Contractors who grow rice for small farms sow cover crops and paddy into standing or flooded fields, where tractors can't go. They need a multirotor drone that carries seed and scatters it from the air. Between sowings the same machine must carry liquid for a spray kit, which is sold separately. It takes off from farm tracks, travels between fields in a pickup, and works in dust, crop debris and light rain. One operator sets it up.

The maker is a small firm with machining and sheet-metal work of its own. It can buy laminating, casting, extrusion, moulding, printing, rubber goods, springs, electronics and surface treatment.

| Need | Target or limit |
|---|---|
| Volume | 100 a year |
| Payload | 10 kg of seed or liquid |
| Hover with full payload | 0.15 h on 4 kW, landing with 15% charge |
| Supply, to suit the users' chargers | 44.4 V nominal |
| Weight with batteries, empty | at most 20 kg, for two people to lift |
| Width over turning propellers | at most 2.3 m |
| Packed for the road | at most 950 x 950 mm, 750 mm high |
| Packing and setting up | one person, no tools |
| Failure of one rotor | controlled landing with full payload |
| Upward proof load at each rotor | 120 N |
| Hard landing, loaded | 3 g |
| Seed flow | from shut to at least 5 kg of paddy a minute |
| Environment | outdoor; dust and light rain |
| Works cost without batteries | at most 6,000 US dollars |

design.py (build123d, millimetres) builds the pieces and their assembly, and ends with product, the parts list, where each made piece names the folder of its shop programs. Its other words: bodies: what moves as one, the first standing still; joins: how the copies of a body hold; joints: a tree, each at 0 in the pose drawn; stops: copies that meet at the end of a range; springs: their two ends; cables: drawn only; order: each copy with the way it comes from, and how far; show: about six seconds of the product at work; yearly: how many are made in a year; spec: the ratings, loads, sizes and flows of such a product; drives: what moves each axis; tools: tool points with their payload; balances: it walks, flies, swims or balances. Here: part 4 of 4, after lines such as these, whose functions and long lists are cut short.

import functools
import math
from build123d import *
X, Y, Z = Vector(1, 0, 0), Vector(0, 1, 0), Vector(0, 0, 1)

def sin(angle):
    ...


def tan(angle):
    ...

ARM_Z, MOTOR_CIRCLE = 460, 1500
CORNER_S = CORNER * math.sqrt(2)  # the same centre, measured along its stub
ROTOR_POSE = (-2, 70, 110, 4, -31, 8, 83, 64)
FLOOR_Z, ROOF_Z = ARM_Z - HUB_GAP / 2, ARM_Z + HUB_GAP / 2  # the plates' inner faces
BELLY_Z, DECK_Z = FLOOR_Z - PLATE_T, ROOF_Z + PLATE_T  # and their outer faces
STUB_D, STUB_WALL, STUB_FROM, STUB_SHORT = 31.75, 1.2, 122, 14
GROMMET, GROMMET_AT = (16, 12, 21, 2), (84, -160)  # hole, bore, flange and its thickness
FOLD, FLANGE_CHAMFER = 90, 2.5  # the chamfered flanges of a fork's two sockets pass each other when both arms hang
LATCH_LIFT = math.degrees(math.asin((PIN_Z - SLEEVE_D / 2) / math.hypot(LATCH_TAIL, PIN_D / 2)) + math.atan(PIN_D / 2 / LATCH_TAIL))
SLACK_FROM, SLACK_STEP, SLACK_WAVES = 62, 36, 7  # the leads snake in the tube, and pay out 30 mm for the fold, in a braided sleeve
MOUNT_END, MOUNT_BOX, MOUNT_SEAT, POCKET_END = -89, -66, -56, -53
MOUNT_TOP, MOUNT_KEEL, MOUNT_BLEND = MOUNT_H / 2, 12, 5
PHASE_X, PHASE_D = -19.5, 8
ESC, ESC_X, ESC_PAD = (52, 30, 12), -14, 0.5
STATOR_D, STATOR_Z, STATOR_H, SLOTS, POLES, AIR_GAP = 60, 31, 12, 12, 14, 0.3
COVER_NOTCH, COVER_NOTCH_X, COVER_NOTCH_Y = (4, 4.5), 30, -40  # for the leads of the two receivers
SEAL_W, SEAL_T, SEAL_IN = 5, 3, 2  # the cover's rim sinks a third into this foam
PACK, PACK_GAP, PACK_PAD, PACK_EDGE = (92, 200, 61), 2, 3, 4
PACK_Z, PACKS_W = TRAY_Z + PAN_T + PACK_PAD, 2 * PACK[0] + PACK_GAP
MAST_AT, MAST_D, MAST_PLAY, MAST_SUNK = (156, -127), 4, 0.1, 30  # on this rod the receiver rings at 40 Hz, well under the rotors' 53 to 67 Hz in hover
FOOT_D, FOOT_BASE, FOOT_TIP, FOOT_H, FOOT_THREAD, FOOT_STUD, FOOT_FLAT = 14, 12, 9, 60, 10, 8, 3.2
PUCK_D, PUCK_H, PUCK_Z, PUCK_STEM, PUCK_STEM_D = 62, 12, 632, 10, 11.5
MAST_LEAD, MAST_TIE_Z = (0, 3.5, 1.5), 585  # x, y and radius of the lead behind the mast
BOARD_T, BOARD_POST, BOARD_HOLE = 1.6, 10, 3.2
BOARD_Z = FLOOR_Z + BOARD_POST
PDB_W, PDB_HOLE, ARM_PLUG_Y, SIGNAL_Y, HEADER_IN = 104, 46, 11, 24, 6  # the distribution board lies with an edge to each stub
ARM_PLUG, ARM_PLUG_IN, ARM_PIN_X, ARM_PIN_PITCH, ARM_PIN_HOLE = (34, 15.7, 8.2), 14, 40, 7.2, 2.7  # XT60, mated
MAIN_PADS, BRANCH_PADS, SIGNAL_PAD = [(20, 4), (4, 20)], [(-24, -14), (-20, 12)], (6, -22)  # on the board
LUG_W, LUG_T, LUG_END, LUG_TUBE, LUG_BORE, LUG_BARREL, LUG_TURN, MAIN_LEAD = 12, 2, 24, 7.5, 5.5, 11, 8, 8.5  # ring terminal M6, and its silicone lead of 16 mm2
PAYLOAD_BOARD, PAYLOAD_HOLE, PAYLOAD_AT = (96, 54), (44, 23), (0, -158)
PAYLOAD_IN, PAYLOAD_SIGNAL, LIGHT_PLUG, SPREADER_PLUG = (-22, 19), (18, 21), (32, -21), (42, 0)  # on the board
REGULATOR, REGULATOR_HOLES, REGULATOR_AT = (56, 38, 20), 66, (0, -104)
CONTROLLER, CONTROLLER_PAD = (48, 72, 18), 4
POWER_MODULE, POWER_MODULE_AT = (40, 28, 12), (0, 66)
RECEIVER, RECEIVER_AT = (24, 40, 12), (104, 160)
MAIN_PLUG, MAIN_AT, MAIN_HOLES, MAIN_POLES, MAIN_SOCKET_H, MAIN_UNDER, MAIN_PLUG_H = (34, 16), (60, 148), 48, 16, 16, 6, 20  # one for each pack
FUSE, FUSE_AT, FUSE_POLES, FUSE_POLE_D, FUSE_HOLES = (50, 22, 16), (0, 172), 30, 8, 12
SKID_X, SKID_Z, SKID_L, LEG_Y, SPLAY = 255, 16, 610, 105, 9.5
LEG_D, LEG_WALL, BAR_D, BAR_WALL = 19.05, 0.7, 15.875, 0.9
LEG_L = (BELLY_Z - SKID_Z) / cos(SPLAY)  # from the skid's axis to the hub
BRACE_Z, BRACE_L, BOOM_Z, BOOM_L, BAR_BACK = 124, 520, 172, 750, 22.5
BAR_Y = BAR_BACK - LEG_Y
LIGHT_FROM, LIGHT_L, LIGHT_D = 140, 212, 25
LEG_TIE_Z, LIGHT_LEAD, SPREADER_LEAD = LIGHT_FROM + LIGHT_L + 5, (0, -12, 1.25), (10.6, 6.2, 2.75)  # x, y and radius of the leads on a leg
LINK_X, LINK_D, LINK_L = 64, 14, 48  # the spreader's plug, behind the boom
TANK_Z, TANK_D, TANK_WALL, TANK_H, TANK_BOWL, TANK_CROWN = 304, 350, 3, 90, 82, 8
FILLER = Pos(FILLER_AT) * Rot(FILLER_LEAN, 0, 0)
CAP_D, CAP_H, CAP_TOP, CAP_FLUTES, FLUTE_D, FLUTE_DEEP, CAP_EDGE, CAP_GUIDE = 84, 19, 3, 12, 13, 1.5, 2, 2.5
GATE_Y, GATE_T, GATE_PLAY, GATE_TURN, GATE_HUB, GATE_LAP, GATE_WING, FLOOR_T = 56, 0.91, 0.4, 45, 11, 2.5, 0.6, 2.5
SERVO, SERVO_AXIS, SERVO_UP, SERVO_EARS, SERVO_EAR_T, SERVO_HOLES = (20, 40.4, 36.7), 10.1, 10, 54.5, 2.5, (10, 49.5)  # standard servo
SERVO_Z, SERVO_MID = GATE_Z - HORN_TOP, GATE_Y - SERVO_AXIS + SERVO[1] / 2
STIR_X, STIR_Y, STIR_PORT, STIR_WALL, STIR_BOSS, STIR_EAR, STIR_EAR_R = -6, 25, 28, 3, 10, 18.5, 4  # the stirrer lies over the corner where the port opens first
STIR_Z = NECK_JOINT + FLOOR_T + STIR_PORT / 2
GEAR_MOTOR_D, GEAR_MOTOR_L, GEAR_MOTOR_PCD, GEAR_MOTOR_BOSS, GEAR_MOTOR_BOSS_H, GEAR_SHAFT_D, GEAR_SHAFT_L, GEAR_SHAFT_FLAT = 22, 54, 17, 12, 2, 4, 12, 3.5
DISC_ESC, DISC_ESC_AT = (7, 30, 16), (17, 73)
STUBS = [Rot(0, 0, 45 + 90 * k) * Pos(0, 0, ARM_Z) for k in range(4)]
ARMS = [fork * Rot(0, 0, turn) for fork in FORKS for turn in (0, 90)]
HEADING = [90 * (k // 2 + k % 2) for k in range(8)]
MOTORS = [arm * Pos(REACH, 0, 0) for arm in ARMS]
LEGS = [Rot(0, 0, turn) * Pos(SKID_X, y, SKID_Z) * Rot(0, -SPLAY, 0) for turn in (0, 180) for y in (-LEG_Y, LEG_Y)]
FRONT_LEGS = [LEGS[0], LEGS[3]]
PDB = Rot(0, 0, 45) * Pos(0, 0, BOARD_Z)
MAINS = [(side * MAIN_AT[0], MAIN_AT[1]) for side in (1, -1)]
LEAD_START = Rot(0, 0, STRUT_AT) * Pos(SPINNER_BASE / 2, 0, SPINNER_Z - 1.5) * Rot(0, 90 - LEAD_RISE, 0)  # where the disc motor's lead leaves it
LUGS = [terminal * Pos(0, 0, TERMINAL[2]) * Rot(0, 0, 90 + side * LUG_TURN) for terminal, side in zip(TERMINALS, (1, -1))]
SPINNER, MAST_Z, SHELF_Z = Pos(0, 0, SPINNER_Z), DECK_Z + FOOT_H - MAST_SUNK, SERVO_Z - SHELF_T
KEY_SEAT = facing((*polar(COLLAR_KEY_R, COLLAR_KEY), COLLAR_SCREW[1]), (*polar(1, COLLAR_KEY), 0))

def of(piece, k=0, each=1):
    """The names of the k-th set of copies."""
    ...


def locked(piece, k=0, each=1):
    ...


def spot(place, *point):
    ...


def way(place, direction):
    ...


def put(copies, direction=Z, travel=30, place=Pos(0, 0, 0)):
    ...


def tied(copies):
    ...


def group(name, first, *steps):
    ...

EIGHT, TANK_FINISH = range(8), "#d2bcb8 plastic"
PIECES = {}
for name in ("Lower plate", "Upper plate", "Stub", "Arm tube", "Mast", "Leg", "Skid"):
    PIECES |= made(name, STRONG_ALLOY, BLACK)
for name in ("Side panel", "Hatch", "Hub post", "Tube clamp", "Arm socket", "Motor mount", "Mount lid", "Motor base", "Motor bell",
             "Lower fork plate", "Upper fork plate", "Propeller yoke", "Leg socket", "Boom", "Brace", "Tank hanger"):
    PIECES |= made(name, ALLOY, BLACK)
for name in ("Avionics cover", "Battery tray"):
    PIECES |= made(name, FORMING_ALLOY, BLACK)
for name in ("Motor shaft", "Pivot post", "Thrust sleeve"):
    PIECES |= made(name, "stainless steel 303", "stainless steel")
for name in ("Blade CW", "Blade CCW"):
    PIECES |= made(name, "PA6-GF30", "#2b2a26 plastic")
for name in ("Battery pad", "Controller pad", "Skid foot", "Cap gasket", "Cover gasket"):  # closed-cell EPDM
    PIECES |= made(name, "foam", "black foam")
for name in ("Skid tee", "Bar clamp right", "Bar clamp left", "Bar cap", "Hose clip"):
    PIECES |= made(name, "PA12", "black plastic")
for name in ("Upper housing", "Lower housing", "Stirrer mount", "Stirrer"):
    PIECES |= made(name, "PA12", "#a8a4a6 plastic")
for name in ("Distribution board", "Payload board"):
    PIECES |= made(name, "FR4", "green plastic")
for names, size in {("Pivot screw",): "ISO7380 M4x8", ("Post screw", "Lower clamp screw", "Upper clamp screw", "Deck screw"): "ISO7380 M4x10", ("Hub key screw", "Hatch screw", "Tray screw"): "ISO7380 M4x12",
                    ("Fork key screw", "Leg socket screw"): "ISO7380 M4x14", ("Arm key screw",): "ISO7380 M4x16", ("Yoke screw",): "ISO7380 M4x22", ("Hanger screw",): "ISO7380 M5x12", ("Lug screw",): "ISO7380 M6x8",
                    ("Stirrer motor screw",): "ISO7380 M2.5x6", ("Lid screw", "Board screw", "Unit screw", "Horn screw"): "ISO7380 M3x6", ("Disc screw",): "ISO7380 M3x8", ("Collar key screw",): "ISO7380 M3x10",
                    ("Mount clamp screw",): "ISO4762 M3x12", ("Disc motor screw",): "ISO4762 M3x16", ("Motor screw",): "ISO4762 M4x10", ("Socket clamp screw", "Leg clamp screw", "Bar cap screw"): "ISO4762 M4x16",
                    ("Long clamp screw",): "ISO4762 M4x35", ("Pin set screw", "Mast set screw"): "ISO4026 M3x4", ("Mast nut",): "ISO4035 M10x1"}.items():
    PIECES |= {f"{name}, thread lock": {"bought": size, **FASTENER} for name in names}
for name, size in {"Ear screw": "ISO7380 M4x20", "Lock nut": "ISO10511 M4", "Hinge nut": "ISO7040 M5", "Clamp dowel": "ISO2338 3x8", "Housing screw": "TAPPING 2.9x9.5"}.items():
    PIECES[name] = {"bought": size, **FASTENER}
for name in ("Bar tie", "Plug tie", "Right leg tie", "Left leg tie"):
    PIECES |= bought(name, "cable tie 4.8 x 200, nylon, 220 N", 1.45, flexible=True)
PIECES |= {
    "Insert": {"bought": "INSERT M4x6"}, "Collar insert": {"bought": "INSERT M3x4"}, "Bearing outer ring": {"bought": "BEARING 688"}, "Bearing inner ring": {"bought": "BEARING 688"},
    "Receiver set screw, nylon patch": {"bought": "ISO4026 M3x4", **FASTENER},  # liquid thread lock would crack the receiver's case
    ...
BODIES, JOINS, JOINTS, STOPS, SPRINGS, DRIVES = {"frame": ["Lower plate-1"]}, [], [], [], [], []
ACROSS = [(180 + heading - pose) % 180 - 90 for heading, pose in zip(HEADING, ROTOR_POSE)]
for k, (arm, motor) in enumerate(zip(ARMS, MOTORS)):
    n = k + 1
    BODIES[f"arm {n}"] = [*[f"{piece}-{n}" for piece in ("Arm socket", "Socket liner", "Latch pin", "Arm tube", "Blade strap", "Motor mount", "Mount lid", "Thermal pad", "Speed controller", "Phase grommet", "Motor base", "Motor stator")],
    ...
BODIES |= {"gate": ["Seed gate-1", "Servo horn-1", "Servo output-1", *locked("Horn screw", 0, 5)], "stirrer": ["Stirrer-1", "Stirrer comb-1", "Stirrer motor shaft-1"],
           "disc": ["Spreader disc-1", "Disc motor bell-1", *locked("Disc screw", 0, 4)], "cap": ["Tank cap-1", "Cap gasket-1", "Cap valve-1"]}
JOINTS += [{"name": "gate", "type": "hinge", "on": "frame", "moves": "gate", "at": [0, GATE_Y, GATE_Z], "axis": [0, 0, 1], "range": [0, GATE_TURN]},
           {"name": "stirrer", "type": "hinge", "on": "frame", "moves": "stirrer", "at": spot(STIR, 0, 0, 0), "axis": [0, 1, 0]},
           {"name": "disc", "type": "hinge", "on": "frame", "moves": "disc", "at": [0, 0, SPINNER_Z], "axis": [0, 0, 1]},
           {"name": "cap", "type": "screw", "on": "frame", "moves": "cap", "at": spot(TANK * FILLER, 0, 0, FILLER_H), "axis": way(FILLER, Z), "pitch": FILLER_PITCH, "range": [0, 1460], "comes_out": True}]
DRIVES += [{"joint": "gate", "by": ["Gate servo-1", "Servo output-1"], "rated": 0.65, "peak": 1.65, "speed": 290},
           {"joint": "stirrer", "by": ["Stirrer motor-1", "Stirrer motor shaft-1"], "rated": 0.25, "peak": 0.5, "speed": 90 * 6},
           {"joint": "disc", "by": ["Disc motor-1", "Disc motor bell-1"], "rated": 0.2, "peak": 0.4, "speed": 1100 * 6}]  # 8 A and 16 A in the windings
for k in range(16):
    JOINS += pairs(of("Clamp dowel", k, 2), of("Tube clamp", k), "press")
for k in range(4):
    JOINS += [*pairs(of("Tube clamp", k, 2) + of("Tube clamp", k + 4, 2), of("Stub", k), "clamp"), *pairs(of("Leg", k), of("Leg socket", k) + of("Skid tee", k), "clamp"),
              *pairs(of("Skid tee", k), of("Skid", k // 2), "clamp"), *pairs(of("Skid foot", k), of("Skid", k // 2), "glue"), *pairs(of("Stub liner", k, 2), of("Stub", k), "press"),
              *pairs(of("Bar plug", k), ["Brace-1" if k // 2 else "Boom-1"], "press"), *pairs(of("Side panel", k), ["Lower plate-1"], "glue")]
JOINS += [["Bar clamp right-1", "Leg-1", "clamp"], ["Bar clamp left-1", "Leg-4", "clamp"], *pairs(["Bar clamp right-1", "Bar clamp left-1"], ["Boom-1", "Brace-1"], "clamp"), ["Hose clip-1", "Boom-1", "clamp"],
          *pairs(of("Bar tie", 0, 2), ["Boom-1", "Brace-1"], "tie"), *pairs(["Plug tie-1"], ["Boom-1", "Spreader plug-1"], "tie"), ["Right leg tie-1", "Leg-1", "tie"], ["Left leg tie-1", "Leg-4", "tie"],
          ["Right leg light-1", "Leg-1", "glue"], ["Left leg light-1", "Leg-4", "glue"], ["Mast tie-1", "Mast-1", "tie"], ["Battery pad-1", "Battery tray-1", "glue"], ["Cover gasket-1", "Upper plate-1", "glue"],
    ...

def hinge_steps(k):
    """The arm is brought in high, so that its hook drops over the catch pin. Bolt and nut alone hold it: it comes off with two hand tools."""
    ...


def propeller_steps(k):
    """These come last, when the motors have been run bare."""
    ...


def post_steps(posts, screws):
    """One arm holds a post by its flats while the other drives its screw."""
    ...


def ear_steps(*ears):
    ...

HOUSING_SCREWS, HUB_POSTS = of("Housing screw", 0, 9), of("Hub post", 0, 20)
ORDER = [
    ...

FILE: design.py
    group("chute", ["Lower housing-1"], put(["@disc motor"], -Z, 40), put(locked("Disc motor screw", 0, 4), Z, 60), put(["@servo"], Z, 60), put(HOUSING_SCREWS[:4]), put(["Servo horn-1"]),
          put(locked("Horn screw")), put(["Seed gate-1"]), put(locked("Horn screw", 0, 5)[1:]), put(["Disc controller-1"], -Z), put(["Spreader disc-1"], -Z, 50), put(locked("Disc screw", 0, 4), -Z)),
    group("stirrer", ["Stirrer mount-1"], put(["Stirrer motor-1", "Stirrer motor shaft-1"], Y), put(locked("Stirrer motor screw", 0, 4), -Y), put(["@comb"], -Y)),
    group("spreader", ["Upper housing-1"], put(["Collar insert-1"], Z, 15, KEY_SEAT), put(["@chute"], -Z), put(HOUSING_SCREWS[4:7], Z, 60), put(["@stirrer"], Y, 80), put(HOUSING_SCREWS[7:], Y, 70)),
    group("tank", ["Tank-1"], put(["Filler neck-1"], Z, 20, FILLER)), group("cap", ["Tank cap-1"], put(["Cap gasket-1"], -Z, 30, FILLER), put(["Cap valve-1"], -Z, 30, FILLER)),
    group("right clamp", ["Bar clamp right-1"], put(["Insert-1"], Y)), group("left clamp", ["Bar clamp left-1"], put(["Insert-2"], Y)),
    {"put": ["Lower plate-1"]}, put(of("Grommet", 0, 2)), put(of("Tank hanger", 0, 4), -Z), put(locked("Hanger screw", 0, 4)),
    *post_steps(of("Board post", 0, 8), locked("Board screw", 0, 8)), put(["Payload regulator-1"]), put(locked("Unit screw", 0, 2), -Z),
    put(["@power board", "Payload board-1"]), put(locked("Board screw", 1, 8)), put(of("Main lug", 0, 2)), put(locked("Lug screw", 0, 2)),
    *[step for k in EIGHT for step in (put([f"@clamp {k + 1}"]), put(locked("Lower clamp screw", k, 2), -Z))], *post_steps(HUB_POSTS[12:], locked("Post screw", 2, 8)),
    *[step for k in range(4) for step in (put(of("Leg socket", k), -Z), *post_steps(of("Hub post", k, 3), locked("Leg socket screw", k, 3)))], put(of("Side panel", 0, 4)),
    *[put([f"@stub {k + 1}"], X, 140, STUBS[k]) for k in range(4)], put(locked("Hub key screw", 1, 4), -Z), put(["@deck"]),
    put(locked("Post screw", 0, 16) + locked("Hub key screw", 0, 4) + locked("Upper clamp screw", 0, 8) + locked("Long clamp screw", 0, 8), Z, 45), put(["Hatch-1"]), put(locked("Hatch screw", 0, 4)),
    put(["@tank"], -Z, 130), put(of("Hanger washer", 0, 4), -Z, 60), put(locked("Hanger screw", 1, 4), -Z, 60), put(["@spreader"], -Z, 180), put(locked("Collar key screw"), Z, 15, KEY_SEAT), *ear_steps(11),
    {"put": ["@cap"], "path": [[CAP_H * v * 0.82 for v in way(FILLER, Z)], [0, -60, 0]]},
    *[step for k, leg in enumerate(LEGS) for step in (put(of("Leg", k), -Z, 50, leg), put(locked("Leg clamp screw", k), Y, 30, leg))],
    put(["@right clamp"], -Z, 140, FRONT_LEGS[0]), put(["@left clamp"], -Z, 140, FRONT_LEGS[1]), *[put([f"@skid {k + 1}"], -Z, 50, LEGS[2 * k]) for k in range(2)], *ear_steps(*range(10)),
    put(["Boom-1", "Brace-1"], Y, 20), put(of("Bar cap", 0, 2), Y), put(locked("Bar cap screw", 0, 2), Y), put(["Hose clip-1"], -X, 90), *ear_steps(10),
    put(["Bar plug-1", "Bar plug-3"], X), put(["Bar plug-2", "Bar plug-4"], -X), put(["Right leg light-1", "Left leg light-1"], -Y), put(["Spreader plug-1"], Y, 15),
    tied(of("Bar tie", 0, 2) + ["Plug tie-1", "Right leg tie-1", "Left leg tie-1"]),
    *[step for k in EIGHT for step in hinge_steps(k)], tied(of("Blade strap", 0, 8)),
    put(["Mast-1"], Z, 40), put(["GNSS receiver-1"]), put([*locked("Mast set screw"), "Receiver set screw, nylon patch-1"], X), tied(["Mast tie-1"]),  # its lead is plugged in before the cover goes on
    put(["Avionics cover-1"], Z, 40), put(of("Tray spacer", 0, 4)), put(["Battery tray-1"]), put(locked("Tray screw", 0, 4), Z, 40), put(["Battery pad-1"], Z, 40),
    *[step for k in EIGHT for step in propeller_steps(k)], put(of("Battery", 0, 2), Z, 40),
    tied(of("Battery strap", 0, 2)),  # they are threaded through the tray before it goes on, and only shut here
    put(of("Main plug", 0, 2)),
]


def lead(d, finish, *points, bodies=()):
    """A cable along straight runs, with bends of a little over three diameters' radius between them."""
    points, bodies = [Vector(*p) for p in points], [*bodies, *["frame"] * len(points)]
    runs = [(b - a).normalized() for a, b in zip(points, points[1:])]
    through = [(bodies[0], points[0], runs[0])]
    for body, corner, before, after in zip(bodies[1:], points[1:], runs, runs[1:]):
        back = max(3.2 * d * tan(before.get_angle(after) / 2), 1)
        through += [(body, corner - before * back, before), (body, corner + after * back, after)]
    through += [(bodies[len(runs)], points[-1], runs[-1])]
    return {"d": d, "finish": f"{finish} rubber", "through": [[body, [round(v, 2) for v in point], [round(v, 4) for v in run]] for body, point, run in through]}


def arm_leads(k):
    """Supply and throttle run from the hub through stub, fork and arm to the speed controller; the phases rise from there."""
    stub, arm, motor, side, body = STUBS[k // 2], ARMS[k], MOTORS[k], 1 if k % 2 else -1, f"arm {k + 1}"
    top, esc_back, esc_mid = BOARD_Z + BOARD_T - ARM_Z, ESC_X - ESC[0] / 2, ESC_PAD + ESC[2] / 2 - MOUNT_TOP
    plug = [(PDB_W / 2 - ARM_PLUG_IN + ARM_PLUG[0] + x, side * ARM_PLUG_Y, top + ARM_PLUG[2] / 2) for x in (0, 14)]
    header = [(PDB_W / 2 - HEADER_IN, side * SIGNAL_Y, top + z) for z in (8, 20)]
    leads = []
    for d, start, y, z, sway in ((6.5, plug, 4, -2, 12.5), (2.5, header, 3, 4.5, 10.5)):
        hub = [spot(stub, *p) for p in (*start, (STUB_FROM - 8, side * y, z), (CORNER_S - y, side * y, z))]
        slack = [spot(arm, SLACK_FROM + (n + 0.5) * SLACK_STEP, (-1) ** n * sway, z) for n in range(SLACK_WAVES)]
        out = [spot(arm, SLACK_FROM, 0, z), *slack, spot(arm, SLACK_FROM + SLACK_WAVES * SLACK_STEP, 0, z),
               spot(motor, MOUNT_SEAT + 4, 0, z), spot(motor, esc_back, 0, esc_mid + (2 if z < 0 else 5))]
        leads += [lead(d, "black", *hub, *out, bodies=["frame"] * len(hub) + [body] * len(out))]
    return [*leads, lead(5, "black", spot(motor, PHASE_X, 0, esc_mid + ESC[2] / 2), spot(motor, PHASE_X, 0, STATOR_Z - 3), bodies=[body] * 2)]


def on_payload(point, z):
    return PAYLOAD_AT[0] + point[0], PAYLOAD_AT[1] + point[1], BOARD_Z + BOARD_T + z


def on_pdb(point, z):
    return spot(PDB, *point, BOARD_T + z)


def light_lead(side):
    """From the payload board through a grommet, and down the front of the leg."""
    leg = Pos(side * SKID_X, -LEG_Y, SKID_Z) * Rot(0, -side * SPLAY, 0)
    plug, grommet = (side * LIGHT_PLUG[0], LIGHT_PLUG[1]), (side * GROMMET_AT[0], GROMMET_AT[1] - 2.5)
    return lead(2.5, "black", on_payload(plug, 8), on_payload(plug, 22), (*grommet, BOARD_Z + BOARD_T + 22), (*grommet, BELLY_Z - 14), spot(leg, -side * 40, -40, LEG_L - 22),
                spot(leg, 0, -18, LEG_L - 46), spot(leg, *LIGHT_LEAD[:2], LEG_L - 62), spot(leg, *LIGHT_LEAD[:2], LIGHT_FROM + LIGHT_L))


PACK_END, PACK_LEAD_Z, PLUG_TOP, FC_Z = PACK[1] / 2, PACK_Z + PACK[2] - 14, DECK_Z + MAIN_SOCKET_H + MAIN_PLUG_H, DECK_Z + CONTROLLER_PAD + CONTROLLER[2] / 2
INNER_POLE, OUTER_POLE, POLE_Z = MAIN_AT[0] - MAIN_POLES / 2, MAIN_AT[0] + MAIN_POLES / 2, DECK_Z - MAIN_UNDER
SERVO_LEAD_Y, SERVO_LEAD_Z, ESC_Z, NOTCH_Z = GATE_Y - SERVO_AXIS, SERVO_Z - 18, SHELF_Z - DISC_ESC[2] / 2, DECK_Z + SEAL_T + 1.7
RIGHT_LEG, LINK_Y, LINK_END, STIR_END = FRONT_LEGS[0], BAR_Y + (BAR_D + LINK_D) / 2, LINK_X - LINK_L / 2, STIR_Y + GEAR_MOTOR_L
# Supply rails
#   44.4 V: two packs, each with its own keyed plug (pulling either cuts every drive), in series through the 150 A fuse to the distribution board, on bolted leads of 16 mm2;
#       90 A in loaded hover (the leads rise 22 K), 198 A for seconds at peak
#       each rotor: its own XT60 and speed controller, 11 A in hover, 24 A at peak; its throttle comes from the flight controller over that board
#   5 V, 3 A: the power module, on a fused branch; flight controller, radio receiver, GNSS receiver and compass
#   12 V, 15 A: the payload regulator, on a fused branch, to the payload board; 9.5 A with all at their peak, and a fuse for each, so that the gate shuts whatever else has jammed
#       disc: 7 A fuse, 10 A plug, its own controller, which limits it to 6 A and takes its speed as a pulse from the flight controller
#       stirrer, 0.6 A, and both lights, 0.5 A: a self-resetting fuse and a MOSFET each
#   5 V, 3 A: the payload board's converter, behind a 2 A fuse; the gate servo, whose pulse comes from the flight controller
CABLES = [
    *[cable for k in EIGHT for cable in arm_leads(k)],
    *[lead(MAIN_LEAD, colour, (x + pole, PACK_END, PACK_LEAD_Z), (x + pole, y, PACK_LEAD_Z), (x + pole, y, PLUG_TOP)) for x, y in MAINS for pole, colour in ((-MAIN_POLES / 2, "red"), (MAIN_POLES / 2, "black"))],
    *[lead(MAIN_LEAD, colour, (side * OUTER_POLE, MAIN_AT[1], POLE_Z), (side * OUTER_POLE, MAIN_AT[1], FLOOR_Z + 14), (side * FUSE_POLES / 2, FUSE_AT[1], FLOOR_Z + 14), (side * FUSE_POLES / 2, FUSE_AT[1], POLE_Z))
      for side, colour in ((1, "black"), (-1, "red"))],
    *[lead(MAIN_LEAD, colour, (side * INNER_POLE, MAIN_AT[1], POLE_Z), (side * INNER_POLE, MAIN_AT[1], FLOOR_Z + 9), spot(lug, LUG_END + 24, 0, LUG_TUBE / 2), spot(lug, LUG_END, 0, LUG_TUBE / 2))
      for side, colour, lug in zip((1, -1), ("red", "black"), LUGS)],
    lead(4, "black", on_pdb(BRANCH_PADS[0], 8), on_pdb(BRANCH_PADS[0], 24), (-12, -56, BOARD_Z + BOARD_T + 24), (-12, -70, FLOOR_Z + 20), (-12, REGULATOR_AT[1] + REGULATOR[1] / 2, FLOOR_Z + 20)),
    lead(3, "black", on_pdb(BRANCH_PADS[1], 8), on_pdb(BRANCH_PADS[1], 22), (-46, 40, BOARD_Z + BOARD_T + 22), (-46, POWER_MODULE_AT[1], DECK_Z + 6), (-POWER_MODULE[0] / 2, POWER_MODULE_AT[1], DECK_Z + 6)),
    lead(3, "black", (0, POWER_MODULE_AT[1] - POWER_MODULE[1] / 2, DECK_Z + 8), (0, CONTROLLER[1] / 2, DECK_Z + 8)),
    lead(3.5, "grey", on_pdb(SIGNAL_PAD, 8), on_pdb(SIGNAL_PAD, 22), (48, -11, BOARD_Z + BOARD_T + 22), (48, -11, FC_Z), (CONTROLLER[0] / 2, -11, FC_Z)),
    lead(2.5, "black", (RECEIVER_AT[0], RECEIVER_AT[1] - RECEIVER[1] / 2, NOTCH_Z), (RECEIVER_AT[0], 132, NOTCH_Z), (COVER_NOTCH_X, 132, NOTCH_Z), (COVER_NOTCH_X, 100, NOTCH_Z), (40, 20, FC_Z), (CONTROLLER[0] / 2, 20, FC_Z)),
    lead(3, "black", *[(MAST_AT[0], MAST_AT[1] + y, z) for y, z in ((8, PUCK_Z), (8, PUCK_Z - 14), (MAST_LEAD[1], MAST_TIE_Z + 15), (MAST_LEAD[1], MAST_TIE_Z - 15), (7, DECK_Z + FOOT_H + 2), (11, NOTCH_Z))],
         (132, COVER_NOTCH_Y, NOTCH_Z), (64, COVER_NOTCH_Y, NOTCH_Z), (40, -26, FC_Z), (CONTROLLER[0] / 2, -26, FC_Z)),
    lead(5, "black", (PAYLOAD_IN[0], REGULATOR_AT[1], FLOOR_Z + REGULATOR[2]), (PAYLOAD_IN[0], REGULATOR_AT[1], BOARD_Z + BOARD_T + 29), on_payload(PAYLOAD_IN, 29), on_payload(PAYLOAD_IN, 12)),
    lead(3, "grey", on_payload(PAYLOAD_SIGNAL, 8), on_payload(PAYLOAD_SIGNAL, 24), (50, -70, BOARD_Z + BOARD_T + 24), (50, -50, FC_Z), (10, -50, FC_Z), (10, -CONTROLLER[1] / 2, FC_Z)),
    *[light_lead(side) for side in (1, -1)],
    lead(2 * SPREADER_LEAD[2], "grey", on_payload(SPREADER_PLUG, 10), on_payload(SPREADER_PLUG, 28), (GROMMET_AT[0], GROMMET_AT[1] + 1.8, BOARD_Z + BOARD_T + 28), (GROMMET_AT[0], GROMMET_AT[1] + 1.8, BELLY_Z - 24),
         spot(RIGHT_LEG, 21, -36, LEG_L - 26), spot(RIGHT_LEG, 21, SPREADER_LEAD[1], LEG_L - 36), spot(RIGHT_LEG, *SPREADER_LEAD[:2], LEG_L - 62), spot(RIGHT_LEG, *SPREADER_LEAD[:2], 232),
         (284, -86, 208), (290, LINK_Y - 3, BOOM_Z + 4), (226, LINK_Y + 7, BOOM_Z - 2), (190, LINK_Y - 2, BOOM_Z), (LINK_X + LINK_L / 2, LINK_Y, BOOM_Z)),
    lead(2.5, "black", (LINK_END, LINK_Y, BOOM_Z), (24, LINK_Y, BOOM_Z), (-30, -50, 152), (-46, 0, 146), (-36, SERVO_LEAD_Y - 5, SERVO_LEAD_Z), (-5, SERVO_LEAD_Y - 5, SERVO_LEAD_Z), (0, SERVO_LEAD_Y, SERVO_LEAD_Z)),
    lead(3, "black", (LINK_END, LINK_Y, BOOM_Z + 3), (-30, LINK_Y, BOOM_Z + 3), (-48, -10, STIR_Z), (-36, STIR_END + 12, STIR_Z), (STIR_X, STIR_END + 12, STIR_Z), (STIR_X, STIR_END, STIR_Z)),
    lead(4, "black", (LINK_END, LINK_Y, BOOM_Z - 3), (18, LINK_Y, BOOM_Z - 3), (44, -10, 150), (46, 102, ESC_Z), (DISC_ESC_AT[0], 102, ESC_Z), (DISC_ESC_AT[0], DISC_ESC_AT[1] + DISC_ESC[1] / 2, ESC_Z)),
    lead(4, "black", (DISC_ESC_AT[0], DISC_ESC_AT[1] - DISC_ESC[1] / 2, ESC_Z), spot(LEAD_START, 0, 0, 34), spot(LEAD_START, 0, 0, 0)),
]


def spin(turns, parked=False):
    return {f"rotor {k + 1}": 360 * turns * (1 if k % 2 else -1) + ACROSS[k] * parked for k in EIGHT}


INWARD = {f"blade {k + 1}{letter}": side * 90 * round(sin(ROTOR_POSE[k] + ACROSS[k] - HEADING[k])) for k in EIGHT for letter, side in (("a", 1), ("b", -1))}
SHOW = [{"light": True, "seconds": 0.2}, {"move": spin(1), "seconds": 0.7, "steady": True},
        {"move": {**spin(3), "gate": GATE_TURN, "stirrer": 90, "disc": 360}, "seconds": 0.9, "steady": True},
        {"move": {**spin(7), "stirrer": 270, "disc": 1080}, "seconds": 1.8, "steady": True},
        {"move": {**spin(8, parked=True), "gate": 0, "stirrer": 360, "disc": 1260}, "seconds": 0.8, "steady": True},
        {"move": {**INWARD, **{f"latch {k + 1}": LATCH_LIFT for k in EIGHT}}, "seconds": 0.7},
        {"move": {f"fold {k + 1}": FOLD for k in EIGHT}, "seconds": 1.2}, {"move": {f"latch {k + 1}": 0 for k in EIGHT}, "seconds": 0.2}]

product = {
    "name": "Eight-rotor agricultural drone with seed spreader",
    "yearly": 100,
    "pieces": PIECES, "bodies": BODIES, "joins": JOINS, "joints": JOINTS, "stops": STOPS, "springs": SPRINGS, "drives": DRIVES,
    "tools": [{"on": "Tank-1", "at": [0, 0, TANK_Z + TANK_H + TANK_CROWN], "payload_kg": 10}],
    "balances": True,
    "cables": CABLES, "order": ORDER, "show": SHOW,
    "spec": {"grams": 15000,
             "volts": 44.4, "watts": 4000, "run_hours": 0.15, "use": "outdoor",  # in hover with the rated 10 kg, landing with 15% of the charge
             "loads": [{"on": "Motor mount-1", "newtons": 120, "way": [0, 0, 1], "at": spot(MOTORS[0], 0, 0, MOUNT_TOP)}]},
}
